We build small motors, housings and battery packs for other drone brands, and want a complete aircraft of our own to fill those lines. It is a small camera quadcopter with ducted propellers and a tilting camera, for people who film indoors and close to others.

1. Volume is 200,000 a year. Factory cost is to stay under 190 US dollars with one battery, without the remote control.
2. It travels ready to fly, with nothing folded or taken off, in a case pocket 235 mm wide, 205 mm long and 75 mm high.
3. Take-off mass is 450 g at most.
4. It hovers for 21 minutes in still air on one charge. Our pack line works at 14.8 V nominal; plan on a mean draw of 90 W.
5. Full thrust is at least 2.5 times the weight, so that it can brake out of a dive.
6. A wall, a chair or a hand that touches it from the side must meet a guard, never a turning blade. The nose must take brushes with door edges at walking pace.
7. The camera module is already contracted: 1/1.3-inch sensor, 155 degree lens with a 15.6 mm barrel, 16 x 18 mm board, and a coaxial lead with a 2 x 1.2 mm plug. In flight it must turn from 85 degrees down to 80 degrees up, and hold its picture level while the aircraft pitches.
8. The battery is changed with bare hands and no tools. One accidental press must not release it.
9. A USB-C socket for charging and data, and a microSD card, must be reachable with the battery in place.
10. It must stand on the ground at 40 °C with the video running and not overheat.

---

## What the brief comes to in watts and newtons

I budget 377 g, or 3.7 N. Hovering for 21 minutes at 90 W takes 31.5 Wh. Full thrust has to exceed 9.3 N, a little over 2.3 N per rotor. I size the rotors and arms for 3 N each.

## Propeller, cells, camera mount and frame

| Choice | Option | Result |
|---|---|---|
| Propeller | 2.5 inch | Hover power rises by about a fifth, to some 108 W: 18 minutes. Out |
| | **3 inch** | 212 x 185 mm over the rings. Taken |
| | 3.5 inch | With the same rings, 237 x 210 mm: too big for the pocket |
| Cells | Four 21700 cylinders | About 280 g against 118 g puts the aircraft near 540 g. Out |
| | **Four flat pouches** | 4 x 3.69 V x 2.15 Ah = 31.7 Wh. Taken |
| Camera mount | Fixed | Cannot look up or down |
| | **One tilting axis** | One motor; roll is left to image processing. Taken |
| | Three axes | Two more motors and arms, against the cost aim |
| Frame | Cut carbon plate | Still needs separate feet, wire ways and board posts |
| | **Moulded frame** | All of these come in one shot. Taken for cost |

Four 75 mm discs have an area of 0.018 m². Ideal hover power is 3.7 N x √(3.7 / (2 x 1.2 x 0.018)) = 34 W. The 90 W budget leaves 56 W for propeller, motor and electronics losses, to be proved on a test stand.

## Rings that must stay round

The blade tips run about 1.3 mm inside a 78 mm bore, so a soft ring would touch them. A single 2 mm wall 10 mm high has a second moment of about 7 mm⁴ against a side push. A hollow ring 8 mm wide and 10 mm high with 1.2 mm walls has about 300 mm⁴, before its edges are rounded and its outer side slopes in below. I take the hollow ring; its give in a knock has yet to be worked out against that 1.3 mm.

It is made in two layers. The upper shell carries the tops of all four rings and the fuselage, and a closure on each side forms the undersides. Lips inside both seams hold the adhesive. Three pegs per closure drop into the mid frame; one locates, and two lie in slots so that moulding tolerance along the aircraft cannot force the ring.

## Arms and feet

The lower frame holds each motor on two arms. The shallowest arm, a front one, has an open section 3.8 mm deep. If it carried 3 N alone, it would see 3 N x 38 mm / 6 mm³, about 19 MPa at the root. That is low for glass-filled nylon, which bears some 100 MPa when moist; falls will load it harder and need drop tests. One arm per motor carries the leads in an open channel, where they are laid in from above and covered.

## Rotor drive

A 3,000 rpm/V motor gives 3.2 mN·m per ampere. At 10 A that is 32 mN·m, against an estimated 30 needed at 31,000 rpm. In hover it needs about 10, and 12 at 450 g, against 12 rated. These margins are too thin for estimates; if a bench run with grilles uses them up, the motor must grow. There is no reducer.

Thrust pulls the bell upward, so a clip and washer under the lower bearing carry the 3 N. The flanged 2 x 5 x 2.5 mm bearings are rated for tens of newtons. Two screws, 6 mm apart, hold each propeller: 30 mN·m / (2 x 3 mm) = 5 N per screw.

## Camera tilt

The motor drives the camera directly. With 20 g held 5 mm off balance, it needs 0.02 x 9.81 x 5 = 1 mN·m, against 5 rated. The other side runs on a 5 x 8 x 2 mm bearing over a hollow pin. The camera's lead passes through a 3.4 mm bush in that pin, so it only twists.

Four silicone dampers carry the yoke. On 1.8 mm waists it should ring at about 40 Hz across and 110 Hz along them, an estimate to be tested, against 300 Hz from rotors at 18,000 rpm. Two lugs stop the camera at 95° down and 90° up.

## A battery with two hooks

The pack slides in from the rear with 0.15 mm of play a side. A top hatch would cut through the shell that ties the rings together. Each side button is its own hook, reaches 1.5 to 2.1 mm past the shell's inner face, and moves 2.7 mm. Either one alone holds the pack. The springs give 0.8 N/mm: 5 N at rest and 7 N pressed home.

## Heat and wiring

On the ground there is no rotor wash, so a 20 mm blower drives air along a finned sink under the main board. It draws through slots in the belly cover and blows out at the rear.

The pack plugs onto blades on the speed controller. Each motor has three leads, soldered into notches in that board's edge. A ten-wire harness links it to the main board. The front leads end in six plugs of different sizes, reached through a belly hatch. USB-C socket and card share one opening on the left, under a tethered flap.

## Pieces, materials and processes

| Pieces | Material | Process and what it asks |
|---|---|---|
| Lower and mid frame, yoke, propellers, lead and antenna covers | PA6-GF30 | Injection moulded; draft, blade edges 0.6 mm thick so that they fill |
| Upper shell, ring closures, nose cage, belly cover | PC-ABS | Injection moulded; slides for the latch windows |
| Battery case and end cap | PC-ABS V0 | Injection moulded; flame-retardant round the cells |
| Top panel, camera shells, bezel, buttons, lenses, spring seat | PC | Injection moulded |
| Bumpers, port flap | TPU | Injection moulded |
| Motor bases and bells | Aluminium A380 | Die-cast, then turned where bearings and shaft fit; 800,000 of each a year |
| Heat sink | Aluminium A380 | Die-cast; tapered fins |
| Flux rings, hub pilots, pivot pin | S235, brass, stainless 303 | Turned |
| Motor shafts | Stainless 420 | Headed, hardened, ground |
| Dampers; pads and cell barrier | Silicone; silicone, foam and PET | Pressed; die-cut |
| Latch springs | Stainless 304 | Coiled |
| Five circuit boards | FR4 | Reflow soldered |

Bought: stators, magnets, bearings, tilt motor, camera module and window, sensors, antennas, blower, cells, connectors, processor, key switch, lead bush, clips, shims and 69 screws.

## Assembly and service

1. Build and balance the motors.
2. Fit sink, blower, main board and sensors into the lower frame.
3. Screw on the motors, lay their leads, hook on the covers, and solder the leads to the speed controller.
4. Glue and screw the closures to the shell, then add the mid frame, yoke and camera.
5. Join top and bottom with four screws, press on the front plugs through the hatch, and close the belly.
6. Add nose and propellers, then slide in the pack.

A propeller comes off with two screws, the nose with two and the belly cover with four. The rings are glued, so a cracked one costs the whole upper shell.

## Check against the brief

1. **Volume and cost:** not costed; parts, tools and labour have to be priced against the 190 dollars before release. One tilt axis, the moulded frame and die-cast motor parts serve it.
2. **Case:** met, 212 x 186 x 64 mm with the camera tilted to its farthest reach, in a pocket of 235 x 205 x 75 mm. The changes below must fit it too.
3. **Mass:** met as drawn, to be checked with the changes below. The budget is 377 g; the pieces add up to an estimated 401 g. That leaves 49 g for larger cells, grilles and a nose bar, whose weight has yet to be worked out.
4. **Hover:** missed by this sum; the draw is to be tested. 31.7 Wh / 90 W = 21.1 minutes, with the cells emptied. At 401 g, power rises by (401/377)^1.5 to 99 W, and the time falls to 19 minutes. The cells must grow past 99 W x 0.35 h = 34.7 Wh; their size and the thrust left have to be worked out with the weight that they and the grilles add, and with the grilles' drag.
5. **Thrust:** to be tested. (31,000 / 18,000)² gives about 3.0 times the budgeted 377 g, from estimated speeds and before grilles and larger cells. At 401 g that is 2.8, but at 450 g just under 2.5: the additions must weigh less, or the rotors pull more. How long the pack gives it before the main board eases the throttle is to be tested too; it must last to brake out of a dive.
6. **Guarding:** met from the side for a wall, a chair or a flat hand; the rings reach above the blades and enclose their tips. From above and below the ducts are open, and near the hubs the blades dip about 1 mm under the rings, so a finger pushed in below a ring can reach them. Each duct needs grilles above and below that keep fingertips out; their cost in thrust and hover time has to be tested. The nose misses its target with the camera tilted near 45°: the lens rim then stands up to 2.8 mm ahead of the bumpers and 1 mm ahead of the rings. Level, it lies 1.7 mm behind the bumpers, and knocks are to be tested. An upright edge narrower than 30 mm can still pass between the pillars. So can a door's corner: met at 45°, it reaches in by half the 33 mm between the bumpers, some 16 mm, and strikes even the level lens. The bumpers must come forward by 2.8 mm plus their give in a knock, and carry a bar across the nose against corners and narrow edges. The bar will show in the picture at some tilts, and the bumpers may: would the buyer accept that?
7. **Camera:** range met on a level aircraft, 95° down to 90° up. At its ends only 10° is left for pitch; the steepest pitch has to be worked out, then limited there or the stops moved. Steadiness is to be tested. The bumpers stand 3 mm ahead of the lens, and may graze the picture if its 155° is measured across the width; the module's maker must say.
8. **Battery:** met; both buttons must be pressed, by hand with 7 N each.
9. **Ports:** met by place. The opening below the battery, 14 x 8.4 mm, takes a USB-C plug of 12.35 x 6.5 mm; the sockets are not drawn yet.
10. **Heat:** to be tested. An estimated 35 K rise puts the sink at 75 °C. Processor and camera, which has no path to the sink, must be measured against their makers' limits.

Two further weak spots are in the pack. Its cells need about 600 Wh/l (7.9 Wh in 13.1 cm³), which is high for 40 A bursts; a cell maker has to confirm both, or the cells must grow further. Its protection board bears 40 A for seconds only, and should the gauge open its switches in flight, the aircraft drops on people. So the main board's software, not in the model yet, must follow the gauge's readings of temperature, current and cell voltage, and ease the throttle toward hover before any of them reaches the limit at which the switches open. If that does not hold them, it must land. An eased throttle brakes a dive less, so it must also keep each descent slow enough to be stopped with the thrust that is left. How early both have to start is to be tested before anyone flies near people. A short still cuts the pack at once.

## Bare blades, small cells and an open nose

The grilles, the larger cells, and the bumpers farther forward with their bar are not in the model that follows yet. The grilles hold up its release, because people can be hurt; so do the cells, because case and shell are built round them. The bumpers and their bar hold it up too: without them a door edge can strike the lens, tilted or level.

design.py (build123d, millimetres) builds the pieces and their assembly, and ends with product, the parts list, where each made piece names the folder of its shop programs. Its other words: bodies: what moves as one, the first standing still; joins: how the copies of a body hold; joints: a tree, each at 0 in the pose drawn; after: joints that move first; holds_by: the pair that keeps a setting, or hand, or load; stops: copies that meet at the end of a range; springs: their two ends; cables: drawn only; order: each copy with the way it comes from, and how far; show: about six seconds of the product at work; comes_out: pulls right out; bends: pressed aside as the other moves; yearly: how many are made in a year; spec: the ratings, loads, sizes and flows of such a product; drives: what moves each axis; tools: tool points with their payload; balances: it walks, flies, swims or balances. Part 1 of 3:

FILE: design.py
"""Ducted 3-inch camera quadcopter with a tilting camera. The nose points to -y, the aircraft's left is +x."""
import math
from functools import cache
from itertools import accumulate

from build123d import *


SIDES = (1, -1)
WALL = 1.2
DRAFT, SHUT_OFF = 1.0, 3.5  # the second for edges from which the mould's steel shuts on steel
INSIDE_R, ROOT_R = 0.5, 0.3  # inside the mouldings: where walls meet, and at the roots of ribs and lips
PILOT_16, CLEAR_16, BOSS_16 = 1.25, 1.8, 3.6  # thread-forming screws 1.6
PILOT_20, CLEAR_20, MEDIUM_20, BOSS_20 = 1.6, 2.2, 2.4, 4.4  # thread-forming screws 2, with the fine and the medium clearance of ISO 273

# Rotors and guard rings
ROTOR_X, ROTOR_Y = 59, 45.5
BORE_R, RING_R = 39, 47
CREST_Z, SEAM_Z, BORE_SEAM_Z, RING_FLOOR_Z, SKIRT_Z = 36.3, 33, 28, 26.2, 20.8
SKIRT_R = 41
MOUTH_R, LIP_R, FLANK_BLEND, RING_DRAFT = 4.8, 2, 2, 0.8
NOTCH_R, VENT_X, VENT_ANGLE, VENT_R = 15, 33.3, 43, 2
SADDLE = ((40, 0), (32, 0.5), (26, 2), (22.2, 4.2), (19.9, 7.2), (18.6, 11.2), (15.6, 16), (9, 18.5))  # x and rise of the blend from ring to flank
SADDLE_SHARES = ((-95, 0), (-85, 0), (-75, 0), (-65, 0.1), (-55, 0.6), (-45, 0.95), (-35, 1), (-15, 0.9), (15, 0.85), (35, 0.8), (45, 0.7), (55, 0.6), (65, 0.5), (75, 0.2), (85, 0.02), (95, 0))
FRONT_SKIRT, REAR_SKIRT, SKIRT_RAMP = (-68, -10), (14, 76), 9
CLOSURE_X = 17.6
WEB_SCREWS = (41, 77)
END_SCREW, WAIST_SCREW = (19.5, 64.2), (22.3, 22)
GUARD_SCREWS = (WAIST_SCREW, (WAIST_SCREW[0], -WAIST_SCREW[1]), END_SCREW)
GUARD_PEG, GUARD_SEAT_Z = (3.2, 0.8), 24.1  # the closures' pegs in the mid frame's posts, and the seat of the screws in them
GUARD_FLOATS = ((0, 0), (0.15, 0.3), (0, 0.3))  # each way, across and along: the middle peg locates, and the far ones lie in slots
CLOSURE_GATE = (27.5, 5, 2)  # place of the closures' gates, and length and depth of the notches that clear them
LAP_T, LAP_H, LAP_GAP, LAP_END = 0.9, 1, 0.08, 135  # the closures' lips inside the shell's seams, with room for the adhesive

# Fuselage
FLANK_X, FLANK_LEAN, SHOULDER_R = 19.8, 3.1, 5
ROOF = ((-58, 62.05), (12, 63.8), (72, 61.6))
NOSE_SEAM_Y = -49
MOUTH = ((-55.5, SEAM_Z), (-54, 51), (NOSE_SEAM_Y, 56), (NOSE_SEAM_Y + 0.15, 65))
TAIL = ((21, 59.5), (14.5, 68.6), (0, 69.4))
TAIL_LEAN = 6.5
PANEL_X, PANEL_Y, PANEL_R, PANEL_Z, PANEL_GAP = 12.8, (-55.5, 25.5), 5, 60.8, 0.3
PANEL_SCREW = (8, 17.5)
TONGUE_X, TONGUE_L, TONGUE_STEP = 6, 1.9, 0.5  # the panel hooks under the cage
TAIL_LIGHT_Y = 44.5
LATCH_Y, LATCH_Z, LATCH_R = (42, 57.3), (41.6, 55), 2.5
LEAD_IN_Y, LEAD_IN_ANGLE = (60.3, 62.5), 20  # inside the tail's edge, for the latch buttons
LIGHT_BOARD_Y, LIGHT_BOARD_Z, LIGHT_PEGS_Y = (7.5, 57), 58.9, (30, 38)  # it is bonded on two pegs, so that no steel lies near its compass
LIGHT_PLUG_Y, LIGHT_LEAD_X, COMPASS_Y = 10.2, -9, 54
GNSS_Y, GNSS_Z, GNSS_SCREW_X = -42.5, 55.2, 12

# Nose cage
CAGE_X, CAGE_WALL, OPENING_X, OPENING_Y = 21.5, 1.4, 15.2, -66
CAGE_SIDE = ((NOSE_SEAM_Y, 62.5), (-57.5, 61.9), (-89.8, 55.2), (-89.8, 32.6), (-73, 24.7), (NOSE_SEAM_Y, 24.45))
CAGE_BENDS = (30, 9, 9, 6)
CAGE_CHAMFER = ((15.6, 62.5), (CAGE_X, 55.3))
CAGE_WINDOW = ((NOSE_SEAM_Y, 57.6), (-54, 55.6), (-56, 51.2), (-73.6, 50.4), (-73.9, 26.35))
CAGE_LUG_Z, CAGE_RIB_X = 24.6, (9.7, 12.3)
FAIRING_AT, FAIRING = (-73, 33), ((20.8, 10.5, 6.2), (21.7, 8.2, 5), (23.2, 7, 4), (27.5, 7.6, 3))  # the blend from pillar to ring: x, half length and half height
FAIRING_END = 26.8  # it ends in a land, where a feather edge would not fill
BUMPER_X, BUMPER_W, BUMPER_Z, BUMPER_PEGS_Z = 18.1, 3.2, (33, 54.8), (40, 46.5)

# Mid frame, lower frame and belly
BODY_X, BODY_Y, BODY_R = 21, (-61, 65.5), 3.7
JOINT_Z, PARTING_Z, TUB_Z, DECK_Z = 15.5, 10.7, 6.8, 25.2
BAND_TOP, BAND_STEP = 13.2, 0.15  # up to this line the lower frame's front stands proud of its rim
FOOT, FOOT_D = (17.6, -57.6), 7.4
FOOT_SECTIONS = ((0, 2, 1.9), (0.6, 2.9, 2.75), (1.9, 3.6, 3.2), (4, 4.6, 3.5), (7, 6.3, 3.75), (PARTING_Z, 7, 3.9))  # height, half width, half length
FRAME_SCREW_X, FRAME_SCREWS_Y = 17, (-46.5, 47.5)
BULKHEAD_Y, BULKHEAD_TOP = -57.3, 57.6
FRAME_PEG, FRAME_SEAT_Z = (3.6, 1.2), 12.9  # the mid frame's pegs in the lower frame, and the seat of the screws in them
FRAME_FLOATS = ((0, 0), (0.2, 0.2), (0, 0.3), (0.3, 0.3))  # each way, across and along: the front left peg locates, the rear left lies in a slot, the right ones are free
BAY_X, BAY_WALL_X, BAY_FLOOR, BAY_ROOF, BAY_DRAFT = 16.1, 17.55, 23.2, 57.3, 0.55
STOP_RIBS_X, STOP_TOP, OVERTRAVEL = (10.3, 13.3), 41, 0.5  # the battery meets these ribs just after its hooks have caught
STOP_WALL_Y, BAY_PAD, BAY_PAD_AT = (-36.4, -34.7), (4.4, 9, 1, 3), (12.2, 46.5)  # foam on the wall over them keeps it against its hooks
POD_X, POD_Y, FISHEYE = 31, (53.5, 65), (25.3, 59.3)
PORT_Y, PORT_W, PORT_SILL, PORT_TOP = -10, 14, 10.1, 18.5  # for a USB-C plug and a microSD card
TETHER_Y, TETHER_D, TETHER_HEAD, FLAP_TRAVEL = PORT_Y + 8.7, 1.2, 2.2, 8
PAD_D, PAD_Z, PAD_PLATE = 19, 7, 1.3
ARM_W, CHANNEL_W, ARM_TOP = 5, 2.8, 13.6
FRONT_ARM = ((19, -58), (ROTOR_X, -52))
FRONT_STRUT = ((20, -30.5), (ROTOR_X, -ROTOR_Y))
REAR_ARM = ((20, 15), (ROTOR_X, ROTOR_Y))
REAR_STRUT, STRUT_W = ((30, 57), (ROTOR_X, 52)), 3.4
ANTENNA_COVER, COVER_START, COVER_ROOF, COVER_PLAY = 28, 3.8, 0.9, 0.1
ROOT_L, ROOT_W, LIP_L, LIP_W, LIP_T = 3.7, 2.5, 2, 4.4, 0.9  # the two ends of a lead cover
SWING, SWING_PLAY = 10, 0.4  # a lead cover is hooked under its motor at this angle and swung down
BELLY_X, BELLY_Y, BELLY_Z, BELLY_WALL = 12.4, (-60.6, 51), 2.2, 1.0
RIB_PITCH, SLOT_W = 3.1, 1.5
BELLY_SCREW_X, BELLY_SCREWS_Y = 7.2, (-36, 46.5)
RANGER_Y, RANGER_SCREW_X, RANGER_H, FISHEYE_SCREW_X = 58, 8.6, 3.2, 18.5
EAR_T = 0.8  # of the bought modules
HATCH_X, HATCH_Y = 11.1, (-57, -39)  # under the belly cover, for the plugs of the front leads
OUTLETS_Y = (32, 43)
REAR_ANTENNA = (12, 43.5)

# Boards and heat sink
VOLTS, PEAK_AMPS = 14.8, 40
MAIN_X, MAIN_Y, MAIN_Z, MAIN_T = 18.8, (-50, 42), 12.4, 1.0
SHOULDER_Y, NECK_SCREW_Y = -23.5, -35.8  # ahead of its shoulders the main board is narrow, and reaches over the hatch
MAIN_SCREW_X, MAIN_SCREWS_Y = 15.5, (0.5, 38.5)
FRONT_PLUGS = {  # place and ways of the press-on sockets under the neck; no plug fits another's socket
    "tilt": (-7.3, -46.6, 12), "satellite": (0, -46.6, 6), "camera": (7.3, -46.6, 16),
    "blower": (-9, -41.4, 4), "lights": (-3.4, -41.4, 8), "inertial": (3.2, -41.4, 10),
}
REAR_PLUGS_X, REAR_PLUGS_Y, HARNESS_Y = (8.5, 0, -8.5), 41, 32
RADIO_AT, ANTENNA_PLUGS = (-4.5, -6), ((-1.8, -14.5), (-7.2, -14.5), (4, -5.7), (-13, -5.7))
USB_MOUTH_X, CARD_END_X = 20.3, 19.8
LEAD_BAY_X, LEAD_BAY_Y = 12.5, (4, 24)
SOC_Y, SOC_W, SOC_T = 20, 13, 1.2
THERMAL_PAD, PAD_GAP = (12, 12, 1, 1), 0.75  # width, length, corner radius, thickness; squeezed by a quarter
HOT_SPOTS = ((0, SOC_Y, MAIN_Z - SOC_T), (RADIO_AT[0], -4.5, MAIN_Z))  # the processor's lid, and the copper under the radio
BLOWER_Y, BLOWER_Z, BLOWER_W, BLOWER_SCREW_X = -22.2, (3.5, 9.5), 20, 14.7
SINK_Y, FIN_Z, BEEPER_Y = (-12, 41.5), 3.8, 35.6
ESC_X, ESC_Y, ESC_Z, ESC_T = 18.3, (-43, 24), 18.6, 1.2
ESC_SCREW_X, ESC_SCREWS_Y = 15.2, (-39.8, 20.8)
PHASE_X, PHASE_PITCH, PHASES_Y, PHASE_NOTCH = 17.9, 3.95, (-28.7, 11.6), 1.4
PLUG_X, PLUG_Y, PLUG_Z = 9, (-40.5, -33.9), (25.6, 31)
BLADE_L = 4.7
BLADES = ((-6.6, 1, "VBAT"), (-4.2, 1, "VBAT"), (-1.1, 0.4, "SDA"), (1.1, 0.4, "SCL"), (4.2, 1, "GND"), (6.6, 1, "GND"))  # place, thickness and line, in plug and socket alike
HARNESS = ("VBAT", "VBAT", "GND", "GND", "THROTTLE1", "THROTTLE2", "THROTTLE3", "THROTTLE4", "SDA", "SCL")  # loose wires, pin for pin from speed controller to main board
IMU_Y, IMU_SCREW_X, IMU_Z = -48.5, 9.5, 28.2

# Motor 1504, nine teeth and twelve magnets; heights from its seat on the frame
MOTOR_D, BASE_D, BASE_T = 18.8, 18.4, 2.8
MOTOR_PCD, TUBE_D, TUBE_BORE, TUBE_TOP = 12, 7, 4.99, 8.2
STATOR_D, STATOR_Z, STATOR_H, TEETH, MAGNETS = 15.4, 3.9, 4, 9, 12
FLUX_D, FLUX_Z, FLUX_TOP = 17.2, 3.7, 8.7
FLUX_BREAK, SPIGOT_D = 0.15, FLUX_D + 0.02
MAGNET_ARC, FINGER_L = 22, 1.7  # fingers on the bell's spigot space the magnets
COLLAR_D, COLLAR_T = 2.8, 0.6  # on the shaft: the bell is pressed up to it, and it sets the bearings' end play
NECK_D, NECK_TOP, SPOKES = 9.2, 13, 6
SHAFT_D, SHAFT_SEAT, PILOT_D, PILOT_H = 2, 2.02, 2.8, 5.1
ROTOR_BEARING = (2, 5, 2.5, 6.2, 0.6)  # MF52ZZ: bore, outside, width, flange, its thickness
SHIM_T, CLIP_T, CLIP_GROOVE = 0.2, 0.4, 1.5  # for a clip DIN 6799 1.5
TOP_RPM = 31000  # where motor, pack and propeller balance at 10 A; about 18,000 in hover

# Propeller; heights from the neck of the bell
HUB_D, HUB_H, PROP_SCREW_X, PROP_SEAT = 11.4, 5.5, 3, 3.3
BLADE = (  # radius, leading edge (across, high), trailing edge (across, high), thickness
    (4.2, 2.9, 3.1, -2.9, 1.2, 3.2),
    (7, 4.2, 4.1, -3, -1, 2.3),
    (10, 7.1, 5.1, -3.8, -3.1, 1.6),
    (14, 8.8, 5.1, -4.3, -2.9, 1.4),
    (19, 9.5, 4.8, -4.4, -1.8, 1.3),
    (24, 8.9, 4.5, -4.2, -0.6, 1.2),
    (29, 7.4, 4.2, -4.2, 0.4, 1.1),
    (33, 5.6, 3.9, -4.5, 1.1, 1.0),
    (35.8, 3.9, 3.7, -4.4, 1.6, 0.95),
    (37.6, 1.2, 3.3, -2.9, 2.2, 0.9),
)
BLADE_EDGE, CAMBER = 0.6, 0.05  # thick enough for glass-filled nylon to fill
PIP_D, PIP_AT = 1.3, 0.14  # a pip marks the root of each blade, so far behind its leading edge
ROTORS = (("front left", 1, -1, -32), ("front right", -1, -1, 38 + 180), ("rear right", -1, 1, 23), ("rear left", 1, 1, 156))

# Camera; sizes from the tilt axis
TILT_Y, TILT_Z = -78, 43.3
CAMERA_X, CAMERA_Z, CAMERA_CHAMFER, CAMERA_BACK = 12.5, 11.5, 3.6, 10
SNOUT = ((16, 2.4), (11, 6.3))  # radius and depth of the cone that blends the body into the snout
BEZEL_D, BEZEL_Y, GLASS_D, LENS_D = 21.6, (-8.6, -11), 16.4, 15.6
WINDOW_D, WINDOW_T, WINDOW_Y = 17.6, 0.7, -10  # it is bonded into the bezel's face, where the rim stays out of the lens's view
BEZEL_PILOT, BEZEL_KEY = (19.4, 1), 2  # the bezel goes over a spigot of the snout, and is keyed under its tab
TILT_RANGE = (-95, 90)
TILT_STOPS = ((-9, 12.45), (10.3, 10.8))  # height and reach of the lugs that the bezel meets
CAMERA_SCREW = (8.3, 7.3)
TILT_MOTOR_D, TILT_MOTOR_X, TILT_SCREW_Z = 16, -16.2, 4
IDLER = (5, 8, 2)  # ball bearing MR85
PIN_JOURNAL, PIN_SHANK, PIN_HEAD, PIN_BORE, PIN_MOUTH = 4.98, 5.9, (7.8, 0.6), 4, 5  # the 2 x 1.2 plug of the camera's lead passes the bore endwise
PIN_HOLE, PIN_FLOAT = PIN_SHANK - 0.03, 0.25  # the shank's knurl bites into the yoke and holds the pin; the bearing floats on the journal
YOKE_Y, YOKE_T, YOKE_ARM_R, IDLER_ARM_X = -61, 1.4, 6.5, (13, 15.4)
DAMPER_X, DAMPERS_Z, DAMPER_NECK = 11.5, (33.6, 53), 2.6
DAMPER_WAIST, DAMPER_TAIL, DAMPER_LEAD_IN = 1.8, (1.2, 3), 0.4  # on these waists the gimbal rings far below the rotors' hovering speed
DAMPER_GROOVE, DAMPER_SPAN = 1.1, 3.9  # both grooves are narrower than the yoke and than the drafted bulkhead at its thinnest, and so grip them
LEAD_TURN_X, LEAD_GUARD_X, LEAD_GUARD_Z = 17.6, 18.6, PIN_HEAD[0] / 2 + 0.9  # the camera's lead turns between two ribs of the yoke

# Battery: but for its side buttons
PACK_X, PACK_Y, PACK_Z, PACK_WALL, PACK_DRAFT = 16, (-33, 42.1), (BAY_FLOOR, 57), 1.1, 0.55
PACK_SPLIT, CAP_Y = sum(PLUG_Z) / 2, 67
CAP_RIB_X, CAP_RIB_L = (5, 6.5), 1.5  # ribs behind the case locate the end cap
PACK_LAP = (0.55, 1.5)  # the halves close round the socket; the bottom's lip lies so far in from the outside
PACK_LAP_H = 0.6  # low, so that the top's thin skirt fills from the far gate
CELL_W, CELL_T, CELL_Y = 28.6, 7, (-25.2, 40.4)
CELL_PAD = (8, 56, 1, 4)  # squeezed to 3.6; the cells can swell by 2.7, nearly a tenth, before it is solid
BARRIER = (17, 27, 1, 0.25)  # insulating film on the cells' ends, behind the protection board
GUARD_X, GUARD_Y, GUARD_T = 14.4, -27.9, 1.2
TAB_X, TAB_W, TAB_SLOT = 11.3, 5, 1  # the cells' tabs pass through slots in the board, and are folded over and soldered on its front
TAB_FOLDS = {1: (1, 1, -1, 1), -1: (1, -1, 1, -1)}  # up or down, in the left and the right column, from the lowest cell
BUTTON_X, BUTTON_Z, BUTTON_TRAVEL = 19.6, (42, 54), 2.7
GRIP_Y, GRIP_PITCH, GRIP = 51.6, 1.5, (1.6, 2.5, 2.8, 2.5, 1.6)  # half heights of its grooves
SPRING_Y, SPRING_D, SPRING_WIRE, SPRING_FREE = 51, 6.2, 0.6, 22  # 5 N at rest, 7 N pressed home
GUIDE_D, SLEEVE_D, SLEEVE_END = 2.4, 4.7, 12.2  # inside its spring, each button has a pin that runs in a sleeve of the seat
POWER_Z, KEY_BOARD_Y, KEY_TRAVEL, KEY_PLAY = 32.5, 62.3, 0.25, 0.25
PACK_RIBBON_Z, KEY_RIBBON_Z = 54, 38
KEY_RIBBON = ("SMBC", "SMBD", "KEY", "GND", "FEED")  # its lines, from right to left at both ends

UNDER = Rot(180, 0, 0)
TO_FRONT, TO_REAR, TO_LEFT, TO_RIGHT = Rot(90, 0, 0), Location(Plane((0, 0, 0), (-1, 0, 0), (0, 1, 0))), Rot(0, 90, 0), Rot(0, -90, 0)


def point(axis, u, v, w):
    """A point given across an axis and along it: x, y for z; x, z for y; y, z for x."""
    return Vector({"z": (u, v, w), "y": (u, w, v), "x": (w, u, v)}[axis])


def level(axis, w):
    """The sketch plane across an axis, with the same two coordinates as point()."""
    return {"z": Plane.XY.offset(w), "y": Plane.XZ.offset(-w), "x": Plane.YZ.offset(w)}[axis]


def slope(degrees):
    return math.tan(math.radians(degrees))


def polar(radius, degrees):
    return radius * math.cos(math.radians(degrees)), radius * math.sin(math.radians(degrees))


def outline(corners, radii=()):
    """A closed outline through corners; radii rounds them in turn, 0 leaves one sharp."""
    with BuildSketch() as sketch:
        with BuildLine():
            Polyline(*corners, close=True)
        make_face()
        for corner, radius in zip(corners, radii):
            if radius:
                fillet(sketch.vertices().sort_by_distance((*corner, 0))[0], radius)
    return sketch.face()


def prism(axis, section, w0, w1):
    """A flat section run straight along an axis."""
    return Solid.extrude(level(axis, w0) * section, point(axis, 0, 0, w1 - w0))


def block(u, v, w, r=0, draft=0, axis="z"):
    """A block with corner radius r. It has the sizes u and v at w[0], and narrows by its draft toward w[1]."""
    wires = []
    for along in w:
        less = abs(along - w[0]) * slope(draft)
        (u0, u1), (v0, v1) = sorted(u), sorted(v)
        corners = ((u0 + less, v0 + less), (u1 - less, v0 + less), (u1 - less, v1 - less), (u0 + less, v1 - less))
        wires.append(level(axis, along) * outline(corners, [r and r - less] * 4).outer_wire())
    return Solid.make_loft(wires, ruled=True) if draft else Solid.extrude(Face(wires[0]), point(axis, 0, 0, w[1] - w[0]))


def post(u, v, w, d, draft=0, axis="z"):
    """A round boss or hole of diameter d at w[0], which narrows by its draft toward w[1]."""
    length = abs(w[1] - w[0])
    base = Plane(point(axis, u, v, w[0]), z_dir=point(axis, 0, 0, w[1] - w[0]))
    return Solid.make_cone(d / 2, d / 2 - length * slope(draft), length, base) if draft else Solid.make_cylinder(d / 2, length, base)


def slot(x, y, z, d, floats, draft=0):
    """A hole as by post(), in which a peg or screw of its size can float each way, across and along y."""
    across, along = floats
    if across == along:
        return post(x, y, z, d + 2 * across, draft)
    with BuildPart() as hole:
        with BuildSketch(level("z", z[0])):
            with Locations((x, y)):
                SlotOverall(d + 2 * along, d + 2 * across, rotation=90)
        extrude(amount=z[1] - z[0], taper=draft)
    return hole.part


def floor_edges(room):
    """The edges in which the floor of a room or a channel meets its walls."""
    floor = [face for face in room.faces() if face.normal_at().Z < -0.9]
    return [edge for face in floor for edge in face.edges() if sum(edge in other.edges() for other in floor) == 1]


def round_floor(room, radius=INSIDE_R):
    return room.fillet(radius, floor_edges(room))


def turned(profile, radii=(), start=0, arc=360):
    """A profile of (radius, height) points revolved about z."""
    return Solid.revolve(Plane.XZ * outline(profile, radii), arc, Axis.Z).rotate(Axis.Z, start)


def pair(shape):
    """A feature on the left side and its mirror image on the right."""
    return [shape, shape.mirror(Plane.YZ)]


def about(centre, half):
    return centre - half, centre + half


def grown(span, by):
    return span[0] - by, span[1] + by


# ---------------------------------------------------------------- upper shell and guard rings


def twin_outline(radius, z):
    """The outline of the two left rings at one height, joined by the outer notch and the end of the vent."""
    inset, centre, arc = RING_R - radius, Vector(ROTOR_X, ROTOR_Y, z), Edge.make_three_point_arc
    hub = Vector(ROTOR_X + math.sqrt((RING_R + NOTCH_R) ** 2 - ROTOR_Y**2), 0, z)
    notch = centre + (hub - centre).normalized() * radius
    leave = centre + Vector(*polar(radius, 180 + VENT_ANGLE))
    bend = Vector(VENT_X - VENT_R, ROTOR_Y - (RING_R + VENT_R - (ROTOR_X - VENT_X + VENT_R) * math.cos(math.radians(VENT_ANGLE))) / math.sin(math.radians(VENT_ANGLE)), z)
    corner = [bend + Vector(*polar(VENT_R + inset, VENT_ANGLE * part)) for part in (1, 0.5, 0)]
    rear = [notch, centre + Vector(0, radius), leave, *corner]
    front = [Vector(p.X, -p.Y, z) for p in rear[::-1]]
    return Wire([arc(*rear[:3]), Edge.make_line(*rear[2:4]), arc(*rear[3:]), Edge.make_line(rear[5], front[0]), arc(*front[:3]), Edge.make_line(*front[2:4]), arc(*front[3:]),
                 arc(front[5], hub - Vector(NOTCH_R + inset, 0), notch)])


def saddle_section(y, share, inset):
    """A section of the air over the rings, where they sweep up into the flank by a share of the full rise."""
    top = CREST_Z - inset
    sweep = [Vector(x - inset, y, top + rise * share) for x, rise in SADDLE]
    lengths = list(accumulate((math.dist(a, b) for a, b in zip(SADDLE, SADDLE[1:])), initial=0))
    corners = [sweep[-1], (sweep[-1].X, y, 70), (sweep[0].X, y, 70), sweep[0]]
    return Wire([Edge.make_spline(sweep, [(-1, 0, 0)] * 2, parameters=lengths, scale=False), *Wire.make_polygon(corners, close=False).edges()])


def guard_rings(inset=0.0):
    """The two left rings with their bell mouths; with an inset, the room in them."""
    with BuildPart() as rings:
        add(Solid.make_loft([twin_outline(RING_R - inset - (z - SEAM_Z) * slope(RING_DRAFT), z) for z in (BORE_SEAM_Z - 0.5 - inset, 65)], ruled=True))
        add(block((SADDLE[0][0] - inset, 110), (-100, 100), (CREST_Z - inset, 70)), mode=Mode.SUBTRACT)
        add(Solid.make_loft([saddle_section(y, share, inset) for y, share in SADDLE_SHARES]), mode=Mode.SUBTRACT)
        add([post(ROTOR_X, end * ROTOR_Y, (25, 66), 2 * (BORE_R + inset) - 0.1, -RING_DRAFT) for end in SIDES], mode=Mode.SUBTRACT)
        for radius, in_bore in ((MOUTH_R, True), (LIP_R, False)):
            walls = [face for face in rings.faces() if abs(face.normal_at().Z) < 0.05]
            lips = [edge for wall in walls for edge in wall.edges() if min((edge @ 0).Z, (edge @ 1).Z) > CREST_Z - inset - 0.9]
            fillet([edge for edge in lips if (math.dist(((edge @ 0.5).X, abs((edge @ 0.5).Y)), (ROTOR_X, ROTOR_Y)) < BORE_R + 4) == in_bore], radius - inset)
    return rings.part


def under_roof(drop=0.0):
    """All that lies under the arched roof, lowered by drop."""
    front, top, rear = ROOF
    with BuildPart() as space:
        with BuildSketch(Plane.YZ):
            with BuildLine():
                ThreePointArc(*[(y, z - drop) for y, z in ROOF])
                Polyline((rear[0], rear[1] - drop), (rear[0], 0), (front[0], 0), (front[0], front[1] - drop))
            make_face()
        extrude(amount=30, both=True)
    return space.part


@cache
def fuselage(inset=0.0):
    """The fuselage at full length, with leaning flanks and round shoulders; with an inset, the room in it."""
    low, high = (SEAM_Z - 1.5, 70) if not inset else (BORE_SEAM_Z - 1, 70)
    x = [FLANK_X - inset - (z - SEAM_Z) * slope(FLANK_LEAN) for z in (low, high)]
    with BuildPart() as hull:
        add(prism("y", outline(((-x[0], low), (x[0], low), (x[1], high), (-x[1], high))), -80, 80))
        add(under_roof(inset), mode=Mode.INTERSECT)
        fillet([edge for edge in hull.edges() if edge.length > 100 and edge.center().Z > SEAM_Z], SHOULDER_R - inset)
    return hull.part


@cache
def fuselage_length():
    """What the shell keeps of the fuselage: from the stepped mouth to the round, leaning tail."""
    (x0, y0), (x1, y1), (_, y2) = TAIL
    plan = outline(((x0, -90), (x0, y0), (x1, y1), (0, y2), (-x1, y1), (-x0, y0), (-x0, -90)), (0, 0, 9, 100, 9))
    with BuildPart() as kept:
        add(prism("z", plan, 22, 85).rotate(Axis((0, y2, SEAM_Z), (1, 0, 0)), TAIL_LEAN))
        add(prism("x", outline((*MOUTH, (-110, MOUTH[-1][1]), (-110, 0), (MOUTH[0][0] - 2, 0))), -30, 30), mode=Mode.SUBTRACT)
    return kept.part


def ring_ends():
    """Where the left rings end, ahead of the fuselage and behind it."""
    flush = outline(((0, SEAM_Z - 1), (FLANK_X - WALL + 0.05, SEAM_Z - 1), (FLANK_X - WALL + 0.65, 65), (0, 65)))
    return [prism("y", flush, MOUTH[0][0] - 0.1, -80), prism("y", flush, TAIL[0][1] + 3, 80)]


def latch_window():
    return block(LATCH_Y, LATCH_Z, (16.6, 200), LATCH_R, axis="x")


def tail_lead_in():
    """The ramp inside the left edge of the tail, which presses a latch button in."""
    (start, end), x, low, high = LEAD_IN_Y, FLANK_X - WALL - 0.05, SEAM_Z - 1, LATCH_Z[1] + 1
    plan = outline(((x, start), (x + (end - start) * slope(LEAD_IN_ANGLE), end), (x, 2 * end - start)))
    return Solid.extrude(level("z", low) * plan, ((low - high) * slope(FLANK_LEAN), 0, high - low))


def panel_plan(gap, z):
    return block(about(0, PANEL_X + gap), grown(PANEL_Y, gap), z, PANEL_R + gap)


def tail_light_plan(gap, z):
    return block(about(0, 5.4 + gap), about(TAIL_LIGHT_Y, 1.4 + gap), z, 1.2).fuse(post(0, TAIL_LIGHT_Y + 1.2, z, 4.4 + 2 * gap))


def status_light_plan(gap, z):
    return block(about(0, 2.4 + gap), about(PANEL_SCREW[1], 2 + gap), z, 0.5)


def status_flange(gap):
    """The rim of the status lens, which lies between shell and top panel. Its recess has more room at the sides, for the mark of the gate."""
    return block(about(0, 3.5 + 4 * gap), about(PANEL_SCREW[1], 3.1 + gap), (PANEL_Z, PANEL_Z + 1 + gap / 2), 0.8)


@cache
def make_upper_shell():
    floor = PANEL_Z - 1.1
    with BuildPart() as rooms:
        add(fuselage(WALL))
        add(block(about(0, PANEL_X + 1.4), (-80, PANEL_Y[1] + 1.4), (floor, 66), PANEL_R), mode=Mode.SUBTRACT)
        fillet([edge for edge in rooms.edges(Select.NEW) if min((edge @ 0).Z, (edge @ 1).Z) > floor + 0.5], INSIDE_R)
        add(block(about(12, 0.6), (-30, 60), (64, BAY_ROOF), draft=DRAFT), mode=Mode.SUBTRACT)  # guide rib over the battery
        fillet(rooms.edges(Select.NEW), ROOT_R)
        add([post(0, y, (64, seat), d, DRAFT) for y in LIGHT_PEGS_Y for seat, d in ((floor, BOSS_16), (LIGHT_BOARD_Z - 0.3, CLEAR_16 + 0.08))], mode=Mode.SUBTRACT)
        for x, y, seat in ((*PANEL_SCREW, BAY_ROOF + 0.5), (GNSS_SCREW_X, GNSS_Y, GNSS_Z)):
            add(post(x, y, (64, seat), BOSS_16 + 0.3, DRAFT), mode=Mode.SUBTRACT)
            add(post(x, y, (seat, seat + 3.7), PILOT_16))
        add([tail_light_plan(0.1, (61, 66)), status_light_plan(0.1, (floor - 0.5, 62)), tail_lead_in()])
        add([block((-3.8, 3.8), (LIGHT_PLUG_Y - 7, LIGHT_PLUG_Y + 2.8), (floor - 0.5, 62), 1), block(about(-LIGHT_LEAD_X, 1.5), (-39.5, -33.5), (floor - 0.5, 62), 1)])  # the light board's lead lies under the top panel
    with BuildPart() as below:
        add(block((-120, 120), (-120, 120), (20, SEAM_Z)))
        add([post(ROTOR_X, end * ROTOR_Y, (BORE_SEAM_Z, SEAM_Z), 2 * (BORE_R + 2)) for end in SIDES], mode=Mode.SUBTRACT)
        add(ring_ends())
    with BuildPart() as shell:
        add(fuselage())
        add(fuselage_length(), mode=Mode.INTERSECT)
        add(round_floor(panel_plan(PANEL_GAP, (PANEL_Z, 66)), PANEL_GAP), mode=Mode.SUBTRACT)
        add(block((-30, 30), (-90, 90), (20, SEAM_Z)), mode=Mode.SUBTRACT)
        split(bisect_by=Plane.YZ)
        add(guard_rings() - below.part)
        flank = shell.faces().filter_by(GeomType.PLANE).filter_by(lambda face: face.normal_at().X > 0.99).sort_by(SortBy.AREA)[-1]
        fillet([edge for edge in flank.edges() if edge.geom_type != GeomType.LINE and edge.center().Z < LATCH_Z[1] - 5], FLANK_BLEND)
        add([rooms.part, guard_rings(WALL), latch_window()], mode=Mode.SUBTRACT)
        add([post(x, 0, (CREST_Z - 0.7, RING_FLOOR_Z + WALL), BOSS_16 + 0.3, DRAFT) - post(x, 0, (RING_FLOOR_Z, CREST_Z - 1.1), PILOT_16) for x in WEB_SCREWS])
        mirror(about=Plane.YZ)
    return shell.part


def closure_radius(z):
    return RING_R - (RING_R - SKIRT_R) * (SEAM_Z - z) / (SEAM_Z - SKIRT_Z)


def skirt(span):
    """The deep part of a ring at its outer corner, with a ramp at each end."""
    ramp = SKIRT_RAMP * 1.5
    top = RING_FLOOR_Z + (RING_FLOOR_Z - SKIRT_Z) / 2
    with BuildPart() as deep:
        add(turned(((BORE_R - 1, SKIRT_Z), (SKIRT_R, SKIRT_Z), (closure_radius(top) - 0.05, top), (BORE_R - 1, top)), (0, 0.8), span[0] - ramp - 2, span[1] - span[0] + 2 * ramp + 4))
        fans = [Wire.make_polygon([(*polar(r, a), z) for r, a in ((20, span[0] - more), (80, span[0] - more), (80, span[1] + more), (20, span[1] + more))]) for z, more in ((SKIRT_Z - 0.2, 0), (top + 0.2, ramp))]
        fan = Solid.make_loft(fans, ruled=True)
        add(fan.fillet(6, [edge for edge in fan.edges().group_by(Axis.Z)[0] if abs(edge.length - 60) < 0.01]), mode=Mode.INTERSECT)
    return deep.part


def seam_lips():
    """The lips that stand inside the shell's outer wall and, but for the skirts, inside its bores."""
    outer, bore, floor = RING_R - WALL - LAP_GAP, BORE_R + WALL + LAP_GAP, RING_FLOOR_Z + WALL - 0.1
    band = lambda radius, lean, heights: Solid.make_loft([twin_outline(radius + lean * (z - SEAM_Z), z) for z in heights], ruled=True)
    with BuildPart() as lips:
        add(band(outer, -slope(RING_DRAFT), (SEAM_Z - 2.5, SEAM_Z + LAP_H)))
        add(Solid.make_loft([twin_outline(closure_radius(z) - 0.5, z) for z in (SEAM_Z - 3, SEAM_Z + 2)], ruled=True), mode=Mode.INTERSECT)
        add(band(outer - LAP_T - 0.05, slope(RING_DRAFT), (SEAM_Z - 3, SEAM_Z + 2)), mode=Mode.SUBTRACT)
        add(block((0, FLANK_X + 4), (-100, 100), (SEAM_Z + 2, 20), draft=DRAFT), mode=Mode.SUBTRACT)
        root, toe = bore + LAP_T + 0.05, bore + LAP_T + INSIDE_R + 0.1
        section = ((bore - 0.3, floor), (toe, floor), (toe, floor + 0.1), (root, floor + 0.1), (bore + LAP_T + 0.02, BORE_SEAM_Z + LAP_H), (bore + 0.02, BORE_SEAM_Z + LAP_H), (bore, BORE_SEAM_Z), (bore - 0.3, BORE_SEAM_Z))
        for end, span in ((-1, FRONT_SKIRT), (1, REAR_SKIRT)):
            add([Pos(ROTOR_X, end * ROTOR_Y) * turned(section, (0, 0, 0, INSIDE_R), start, stop - start) for start, stop in ((-LAP_END, span[0] - 2), (span[1] + 2, LAP_END))])
    return lips.solids()


@cache
def make_left_closure():
    floor = RING_FLOOR_Z + WALL
    screws = [(x, end * y) for x, y in (END_SCREW, WAIST_SCREW) for end in SIDES]
    inboard = lambda x, lean: prism("y", outline(((0, 15), (x + 18 * slope(lean), 15), (x - 2 * slope(lean), SEAM_Z + 2), (0, SEAM_Z + 2))), -100, 100)
    with BuildPart() as room:
        add(round_floor(Solid.make_loft([twin_outline(closure_radius(z) - 1.35, z) for z in (floor, SEAM_Z + 1)], ruled=True), 2 * INSIDE_R))
        for end, span in ((-1, FRONT_SKIRT), (1, REAR_SKIRT)):
            groove = ((BORE_R + 1.35, floor + 0.5), (BORE_R + 1.5, 24.8), (closure_radius(24.8) - 1.3, 24.8), (closure_radius(floor + 0.5) - 1.8, floor + 0.5))
            add(Pos(ROTOR_X, end * ROTOR_Y) * turned(groove, (0, INSIDE_R, INSIDE_R), span[0], span[1] - span[0]))
            add(post(ROTOR_X, end * ROTOR_Y, (BORE_SEAM_Z, floor - 0.1), 2 * (BORE_R + 1.15), -5), mode=Mode.SUBTRACT)
        add(inboard(CLOSURE_X + 1.03, DRAFT), mode=Mode.SUBTRACT)
        add([post(x, y, (floor - 0.1, 31.3), BOSS_16, DRAFT) for x, y in screws], mode=Mode.SUBTRACT)
    with BuildPart() as closure:
        add(Solid.make_loft([twin_outline(closure_radius(z), z) for z in (RING_FLOOR_Z, SEAM_Z)], ruled=True))
        fillet(closure.edges().group_by(Axis.Z)[0], 2.5)
        add([Pos(ROTOR_X, end * ROTOR_Y) * skirt(span) for end, span in ((-1, FRONT_SKIRT), (1, REAR_SKIRT))])
        add([post(x, y, (31.3, RING_FLOOR_Z), BOSS_16 + 0.4, DRAFT) for x, y in screws])
        add(inboard(CLOSURE_X, DRAFT), mode=Mode.SUBTRACT)
        add(room.part, mode=Mode.SUBTRACT)
        add([post(ROTOR_X, end * ROTOR_Y, (BORE_SEAM_Z + 0.5, SKIRT_Z - 1), 2 * BORE_R - 0.06, -3.5) for end in SIDES], mode=Mode.SUBTRACT)
        add(seam_lips())
        add([post(x, y, (RING_FLOOR_Z, RING_FLOOR_Z - GUARD_PEG[1]), GUARD_PEG[0], 2) for x, y in GUARD_SCREWS])
        add([post(x, y, (RING_FLOOR_Z - GUARD_PEG[1], 30.5), PILOT_16) for x, y in screws], mode=Mode.SUBTRACT)
        for x in WEB_SCREWS:  # sockets that locate the shell's bosses
            add(post(x, 0, (floor, floor + 1), BOSS_16 + 2))
            add([post(x, 0, (floor, floor + 1), BOSS_16 + 0.25), post(x, 0, (RING_FLOOR_Z, floor), CLEAR_16)], mode=Mode.SUBTRACT)
    return closure.part


def make_right_closure():
    return make_left_closure().mirror(Plane.YZ)


@cache
def make_top_panel():
    with BuildPart() as pocket:
        add(panel_plan(-1.1, (PANEL_Z - 1, 66)))
        add(block((-20, 20), (-60, -40), (50, 70)), mode=Mode.SUBTRACT)
        add(under_roof(1.1), mode=Mode.INTERSECT)
        add(block((-20, 20), (PANEL_SCREW[1] - 4.4, 40), (50, 70)), mode=Mode.SUBTRACT)
    with BuildPart() as panel:
        add(panel_plan(0, (PANEL_Z, 66)))
        add(under_roof(), mode=Mode.INTERSECT)
        fillet(panel.faces().sort_by(Axis.Z)[-1].edges(), 0.3)
        add(pocket.part, mode=Mode.SUBTRACT)
        tongue = ((2, 0), (2, -1.65), (-TONGUE_L, -1.65), (-TONGUE_L, -TONGUE_STEP), (0, -TONGUE_STEP), (0, 0))
        add(Pos(0, PANEL_Y[0], PANEL_Z) * prism("x", outline(tongue), -TONGUE_X, TONGUE_X))
        for side in SIDES:
            add(post(side * PANEL_SCREW[0], PANEL_SCREW[1], (PANEL_Z + WALL, 66), 4.2), mode=Mode.SUBTRACT)
            add(post(side * PANEL_SCREW[0], PANEL_SCREW[1], (PANEL_Z, 66), CLEAR_16), mode=Mode.SUBTRACT)
        add([status_light_plan(0.1, (PANEL_Z, 66)), status_flange(0.15)], mode=Mode.SUBTRACT)
    return panel.part


def make_status_lens():
    with BuildPart() as lens:
        add([status_flange(0), status_light_plan(0, (PANEL_Z - 0.8, PANEL_Z + 1.8))])
        add(block((-1.35, 1.35), about(PANEL_SCREW[1], 0.9), (PANEL_Z - 1, PANEL_Z + 0.5)), mode=Mode.SUBTRACT)
    return lens.part


def make_tail_lens():
    with BuildPart() as lens:
        add(block((-6.6, 6.6), (TAIL_LIGHT_Y - 2.6, TAIL_LIGHT_Y + 4.6), (60.6, 63), 1))  # flange
        add(under_roof(WALL), mode=Mode.INTERSECT)
        add(tail_light_plan(0, (61.2, 62.8)))
    return lens.part


# ---------------------------------------------------------------- nose cage


def cage_side(shift=0.0):
    """The nose seen from the side, across the whole width."""
    return Pos(0, shift, 0) * prism("x", outline(CAGE_SIDE, (0, *CAGE_BENDS)), -30, 30)


def cage_inside():
    """The inner faces of the nose seen from the side: the pillars are thicker than the roof and the chin."""
    inner = ((-40, 61.7), (-57.4, 60.5), (-86.8, 54.4), (-86.8, 32.8), (-73.3, 26.25), (-40, 25.95))
    return prism("x", outline(inner, (0, 28, 7, 7, 4)), -30, 30)


def cage_taper(inset=0.0):
    """The nose seen from the front, with its chamfers; it narrows toward the bumpers."""
    (x0, z0), (x1, z1) = CAGE_CHAMFER
    rate, wires = (z0 - z1) / (x1 - x0), []
    for y in (-45, -95):
        less = inset + (NOSE_SEAM_Y - y) * slope(0.7)
        knee = z1 + less * (rate - math.hypot(1, rate))
        half = ((x1 - less, 15), (x1 - less, knee), (x1 - less - (68 - knee) / rate, 68))
        corners = (*half, *[(-x, z) for x, z in half[::-1]])
        wires.append(level("y", y) * outline(corners, (0, 4 - less, 0, 0, 4 - less)).outer_wire())
    return Solid.make_loft(wires, ruled=True)


def bumper_plan(gap):
    return block(about(BUMPER_X, BUMPER_W / 2 + gap), grown(BUMPER_Z, gap), (-95, -80), BUMPER_W / 2 + gap - 0.05, axis="y")


def cage_lug_hole():
    return post(END_SCREW[0], -END_SCREW[1], (-60, RING_FLOOR_Z + 0.5), CLEAR_16)


def ring_fairing():
    """It swells out of the left pillar and lies against the front ring."""
    with BuildPart() as fairing:
        add(Solid.make_loft([Wire([Edge.make_ellipse(length, height, Plane((x, *FAIRING_AT), (0, 1, 0), (1, 0, 0)))]) for x, length, height in FAIRING]))
        add([post(ROTOR_X, -ROTOR_Y, (20, 45), 2 * RING_R + 0.2), block((FAIRING_END, 40), (-90, -60), (20, 45))], mode=Mode.SUBTRACT)
    return fairing.part


@cache
def make_nose_cage():
    lug_end = -END_SCREW[1] + 2
    with BuildPart() as room:
        add(cage_taper(CAGE_WALL))
        add(cage_inside(), mode=Mode.INTERSECT)
        add(pair(block(CAGE_RIB_X, (58, 64), (-70, -44), draft=0.5, axis="y")), mode=Mode.SUBTRACT)
    with BuildPart() as cage:
        add(cage_taper())
        add(cage_side(), mode=Mode.INTERSECT)
        rim = [edge for edge in cage.edges() if edge.bounding_box().size.X < 10 and edge.center().Y < NOSE_SEAM_Y - 1 and sum(abs(face.normal_at(edge.center()).X) < 1e-6 for face in cage.faces() if edge in face.edges()) == 1]
        fillet(rim, 1.1)
        add(pair(ring_fairing()))
        add(room.part, mode=Mode.SUBTRACT)
        window = (*CAGE_WINDOW, (lug_end - 3, RING_FLOOR_Z), (lug_end, RING_FLOOR_Z), (lug_end, 20), (-40, 20), (-40, CAGE_WINDOW[0][1] + 0.2))
        add(prism("x", outline(window, (0, 0, 2, 3.5, 1)), -30, 30), mode=Mode.SUBTRACT)
        mouth = ((OPENING_X + 0.3, -95), (OPENING_X, OPENING_Y), (-OPENING_X, OPENING_Y), (-OPENING_X - 0.3, -95))
        add(prism("z", outline(mouth, (0, 2, 2)), 40, 70), mode=Mode.SUBTRACT)
        chin = ((OPENING_X + 0.3, -95), (OPENING_X - 0.15, -51.5), (-OPENING_X + 0.15, -51.5), (-OPENING_X - 0.3, -95))
        add(prism("z", outline(chin), 15, 41), mode=Mode.SUBTRACT)
        add(pair(block((10, 12), (58.3, PANEL_Z - 1.1), (NOSE_SEAM_Y, -46), draft=0.5, axis="y")))  # tabs under the shell's roof
        add(panel_plan(PANEL_GAP, (PANEL_Z - 1.15, 66)).rotate(Axis((0, NOSE_SEAM_Y, PANEL_Z), (1, 0, 0)), -0.6), mode=Mode.SUBTRACT)
        add(pair(bumper_plan(0.05) - cage_side(0.8)), mode=Mode.SUBTRACT)
        add([post(side * BUMPER_X, z, (-90, -86), 1.5, axis="y") for z in BUMPER_PEGS_Z for side in SIDES], mode=Mode.SUBTRACT)
        add(pair(cage_lug_hole()), mode=Mode.SUBTRACT)
    return cage.part


@cache
def make_bumper():
    with BuildPart() as bumper:
        add(bumper_plan(0))
        add(cage_side(-0.9), mode=Mode.INTERSECT)
        front = [face for face in bumper.faces() if face.normal_at().Y < -0.3]
        fillet(Shell(front).edges().filter_by(lambda edge: sum(edge in face.edges() for face in front) == 1), 0.8)
        add(cage_side(0.8), mode=Mode.SUBTRACT)
        add([post(BUMPER_X, z, (-89.5, -87.2), 1.45, axis="y") for z in BUMPER_PEGS_Z])  # pegs
    return bumper.part


# ---------------------------------------------------------------- mid frame, lower frame and belly

MID_LEAN = 4
DECK_UNDER = DECK_Z - WALL
TUB_FLOOR = TUB_Z + WALL
POD_FLOOR = PARTING_Z + 1.5
CORNER_SCREWS = [(side * FRAME_SCREW_X, y) for y in FRAME_SCREWS_Y for side in SIDES]
ESC_SCREWS = [(side * ESC_SCREW_X, y) for y in ESC_SCREWS_Y for side in SIDES]
MAIN_SCREWS = [(side * MAIN_SCREW_X, y) for y in MAIN_SCREWS_Y for side in SIDES]
BELLY_SCREWS = [(side * BELLY_SCREW_X, y) for y in BELLY_SCREWS_Y for side in SIDES]
SENSOR_SCREWS = [(side * x, y, seat) for x, y, seat in ((FISHEYE_SCREW_X, FISHEYE[1], POD_FLOOR), (RANGER_SCREW_X, RANGER_Y, TUB_FLOOR + RANGER_H)) for side in SIDES]
BLOWER_SCREWS = [(side * BLOWER_SCREW_X, BLOWER_Y, BLOWER_Z[1] - EAR_T) for side in SIDES]
DAMPERS = [(side * DAMPER_X, z) for z in DAMPERS_Z for side in SIDES]

def pod_roof(inset=0.0):
    """The upper half of the left fisheye pod; with an inset, the room in it."""
    low = JOINT_Z - bool(inset)
    with BuildPart() as pod:
        add(block((10, POD_X - 0.1 - inset), grown(POD_Y, -0.1 - inset), (low, 26), 3.5 - inset, 2.5))
        front = ((10, low), (POD_X + 1, low), (POD_X + 1, 17.3 - 1.4 * inset), (26.4 - inset / 2, 23.3 - inset), (19, 24.9 - inset), (10, 24.9 - inset))
        add(prism("y", outline(front, (0, 0, 0, 4 - inset, 4)), 40, 80), mode=Mode.INTERSECT)
        roof = [face for face in pod.faces() if face.normal_at().Z > 0.2]
        fillet([edge for edge in Shell(roof).edges() if sum(edge in face.edges() for face in roof) == 1 and edge.center().X > 12], 1.8 - inset)
    return pod.part


def damper_hole(x, z, mouth, far):
    """A hole along y for a damper's neck, countersunk at the face that its head enters by."""
    way = math.copysign(1, far - mouth)
    return post(x, z, (mouth - way * 0.2, mouth + way * DAMPER_LEAD_IN), DAMPER_NECK + 2 * DAMPER_LEAD_IN + 0.4, 45, "y").fuse(post(x, z, (mouth, far), DAMPER_NECK, axis="y"))


def battery_stop():
    """The left half of the bay's front wall: two ribs behind it for the battery to meet, two gussets before it."""
    (front, back), foot, inner = STOP_WALL_Y, DECK_Z - 0.2, PLUG_X + 0.6
    with BuildPart() as stop:
        add(block((inner, BAY_X + 0.5), STOP_WALL_Y, (foot, BAY_PAD_AT[1] + BAY_PAD[1] / 2 + 0.5), draft=BAY_DRAFT))
        add([block(about(x, 0.7), (front + 0.5, PACK_Y[0]), (foot, STOP_TOP), draft=BAY_DRAFT) for x in STOP_RIBS_X])
        side = prism("x", outline(((back - 0.5, foot), (front - 8.5, foot), (front + 0.6, STOP_TOP + 6), (back - 0.5, STOP_TOP + 6))), 0, 20)
        add([block(about(x, 0.7), (front - 9, back), (foot, STOP_TOP + 7), draft=BAY_DRAFT) & side for x in (STOP_RIBS_X[0], BAY_X - 1.9)])
    return stop.part


def make_bay_pad():
    return soft_pad(*BAY_PAD)


@cache
def make_mid_frame():
    half, plan = BODY_X - 0.15, grown(BODY_Y, -0.15)
    with BuildPart() as room:
        add(block(about(0, half - WALL), grown(plan, -WALL), (JOINT_Z - 1, DECK_UNDER), BODY_R - WALL + 0.4, MID_LEAN))
        add(pair(pod_roof(WALL)))
        add(block(about(0, BAY_WALL_X), (PACK_Y[0] - OVERTRAVEL - WALL - 0.1, 80), (DECK_UNDER + 0.1, BAY_FLOOR - WALL), draft=DRAFT), mode=Mode.SUBTRACT)
        add(block(about(0, PLUG_X + 1.4), (PLUG_Y[0] - 1.3, PACK_Y[0]), (DECK_UNDER + 0.1, BAY_FLOOR - WALL), 1, DRAFT), mode=Mode.SUBTRACT)  # collar round the plug
        add([post(x, y, (DECK_UNDER + 0.1, JOINT_Z), BOSS_20 + 0.5, DRAFT) for x, y in CORNER_SCREWS], mode=Mode.SUBTRACT)
        add([post(side * WAIST_SCREW[0], end * WAIST_SCREW[1], (DECK_UNDER + 0.1, JOINT_Z - 1), 6, DRAFT) for side in SIDES for end in SIDES], mode=Mode.SUBTRACT)
    with BuildPart() as bulkhead:
        add(block((-17.5, 17.5), (BULKHEAD_Y - 0.1, BULKHEAD_Y + 1.7), (DECK_UNDER + 0.5, BULKHEAD_TOP), draft=0.55))
        half_face = ((13.8, BULKHEAD_TOP), (14.6, 54), (14.9, 38), (20, 38), (20, 20))
        add(prism("y", outline((*half_face, *[(-x, z) for x, z in half_face[::-1]]), (2, 0, 1, 0, 0, 0, 0, 1, 0, 2)), -70, -40), mode=Mode.INTERSECT)
    with BuildPart() as frame:
        add(block(about(0, half), plan, (JOINT_Z, DECK_Z), BODY_R + 0.3, MID_LEAN))
        fillet(frame.edges().group_by(Axis.Z)[-1], 0.8)
        add(pair(pod_roof()))
        add(bulkhead.part)
        for side in SIDES:
            add(block((side * (BAY_X - 0.05), side * BAY_WALL_X), (BULKHEAD_Y + 0.8, 62), (DECK_Z - 0.2, SEAM_Z - 0.2), draft=BAY_DRAFT))  # walls of the battery bay
            add([post(side * WAIST_SCREW[0], end * WAIST_SCREW[1], (JOINT_Z, RING_FLOOR_Z), 6.2, 1.5) for end in SIDES])
            add(post(side * END_SCREW[0], END_SCREW[1], (JOINT_Z, RING_FLOOR_Z), 6.2, 1.5))
            add(post(side * IMU_SCREW_X, IMU_Y, (DECK_Z, IMU_Z), BOSS_16, DRAFT))
        add(pair(battery_stop()))
        add(room.part, mode=Mode.SUBTRACT)
        stop = PACK_Y[0] - OVERTRAVEL + (PACK_SPLIT - BAY_FLOOR) * slope(BAY_DRAFT)
        add(block(about(0, BAY_X), (stop, 80), (BAY_FLOOR, STOP_TOP + 1), draft=-BAY_DRAFT), mode=Mode.SUBTRACT)
        for x, y, floats in [(side * x, y, floats) for (x, y), floats in zip(GUARD_SCREWS, GUARD_FLOATS) for side in SIDES]:
            add([post(x, y, (JOINT_Z - 1, GUARD_SEAT_Z), 3.9, DRAFT), slot(x, y, (DECK_UNDER, RING_FLOOR_Z), CLEAR_16, [max(room - 0.1, 0) for room in floats])], mode=Mode.SUBTRACT)
            add(slot(x, y, (RING_FLOOR_Z, RING_FLOOR_Z - GUARD_PEG[1] - 0.05), GUARD_PEG[0] + 0.08, floats, 2), mode=Mode.SUBTRACT)
        gate_y, notch, depth = CLOSURE_GATE
        add([block(about(0, BAY_WALL_X + 1), about(end * gate_y, notch / 2), (SEAM_Z, SEAM_Z - depth), draft=5) for end in SIDES], mode=Mode.SUBTRACT)
        add([post(x, y, (JOINT_Z, JOINT_Z - FRAME_PEG[1]), FRAME_PEG[0], 2) for x, y in CORNER_SCREWS])
        add([post(x, y, (JOINT_Z - FRAME_PEG[1], JOINT_Z + 6), PILOT_20) for x, y in CORNER_SCREWS], mode=Mode.SUBTRACT)
        add([post(side * IMU_SCREW_X, IMU_Y, (DECK_UNDER + 0.5, IMU_Z), PILOT_16) for side in SIDES], mode=Mode.SUBTRACT)
        add(block(about(0, PLUG_X + 0.3), (PLUG_Y[0] - 0.2, PLUG_Y[1] + BLADE_L + 0.4), (BAY_FLOOR - 2, DECK_Z + 1), 0.5, -BAY_DRAFT), mode=Mode.SUBTRACT)
        add(pair(block((7, 11), (-55, -51), (DECK_UNDER - 1, DECK_Z + 1), 1)), mode=Mode.SUBTRACT)  # ways for the leads
        add(block((17, 25), about(PORT_Y, PORT_W / 2), (JOINT_Z - 1, PORT_TOP)), mode=Mode.SUBTRACT)
        add(block((17, 25), about(TETHER_Y, TETHER_D / 2 + 0.1), (JOINT_Z - 1, JOINT_Z + TETHER_D + 0.2)), mode=Mode.SUBTRACT)
        add([damper_hole(x, z, BULKHEAD_Y, BULKHEAD_Y + 2.2) for x, z in DAMPERS], mode=Mode.SUBTRACT)
    return frame.part


def along(arm):
    """The place of a left arm: its root at the origin, x toward the motor; and its length."""
    (x0, y0), (x1, y1) = arm
    return Pos(x0, y0) * Rot(0, 0, math.degrees(math.atan2(y1 - y0, x1 - x0))), math.hypot(x1 - x0, y1 - y0)


def lead_cover_length(arm):
    return along(arm)[1] - PAD_D / 2 - COVER_PLAY - COVER_START


def arm_body(arm, root_z, step):
    """An arm: deep at the root, shallow under the motor, with a step for its cover."""
    place, length = along(arm)
    with BuildPart() as beam:
        add(block((-1, length), about(0, ARM_W / 2), (PARTING_Z, 2), draft=1.5))
        add(prism("y", outline(((-2, root_z - 0.2), (length, PAD_Z + 0.4), (length, 20), (-2, 20))), -5, 5), mode=Mode.INTERSECT)
        fillet(beam.faces().sort_by(Axis.Z)[0].edges().sort_by(SortBy.LENGTH)[-2:], 1)
        add(block((-1, length), about(0, ARM_W / 2), (PARTING_Z, ARM_TOP), draft=DRAFT))
        add(block(grown(step, COVER_PLAY), (-5, 5), (PARTING_Z, 20)), mode=Mode.SUBTRACT)
    return place * beam.part


def arm_channel(arm, root_z, end, start=-4):
    """The way for the leads along an arm, open at the top."""
    place, length = along(arm)
    with BuildPart() as channel:
        add(block((start, length - end), about(0, CHANNEL_W / 2 + 0.05), (JOINT_Z + 0.5, 3), draft=0.8))
        add(prism("y", outline(((start - 1, max(root_z + WALL, TUB_FLOOR + 0.1)), (2, max(root_z + WALL, TUB_FLOOR + 0.1)), (8, root_z + WALL + 0.7), (length, PAD_Z + WALL + 0.4), (length, 20), (start - 1, 20))), -5, 5), mode=Mode.INTERSECT)
        fillet([edge for edge in floor_edges(channel.part) if abs(edge.center().Y) > 1], INSIDE_R)
    return place * channel.part


def lead_angle(end):
    """The way from a left motor to the arm that carries its leads."""
    (x0, y0), (x1, y1) = FRONT_STRUT if end < 0 else REAR_ARM
    return math.degrees(math.atan2(y0 - y1, x0 - x1))


def motor_holes(angle):
    return [polar(MOTOR_PCD / 2, angle + 60 + 120 * k) for k in range(3)]


def both_ways(u, v, r, top, bottom, draft=2):
    """A block that is widest at the lower frame's parting line."""
    return block(u, v, (PARTING_Z, top), r, DRAFT).fuse(block(u, v, (PARTING_Z, bottom), r, draft))


ARMS = (  # arm, underside at its root, ends of the step
    (FRONT_ARM, 3.6, (COVER_START, COVER_START + ANTENNA_COVER)),
    *[(arm, root_z, (COVER_START - SWING_PLAY, COVER_START + lead_cover_length(arm) + 1)) for arm, root_z in ((FRONT_STRUT, TUB_Z + 0.2), (REAR_ARM, 3.8))],
)
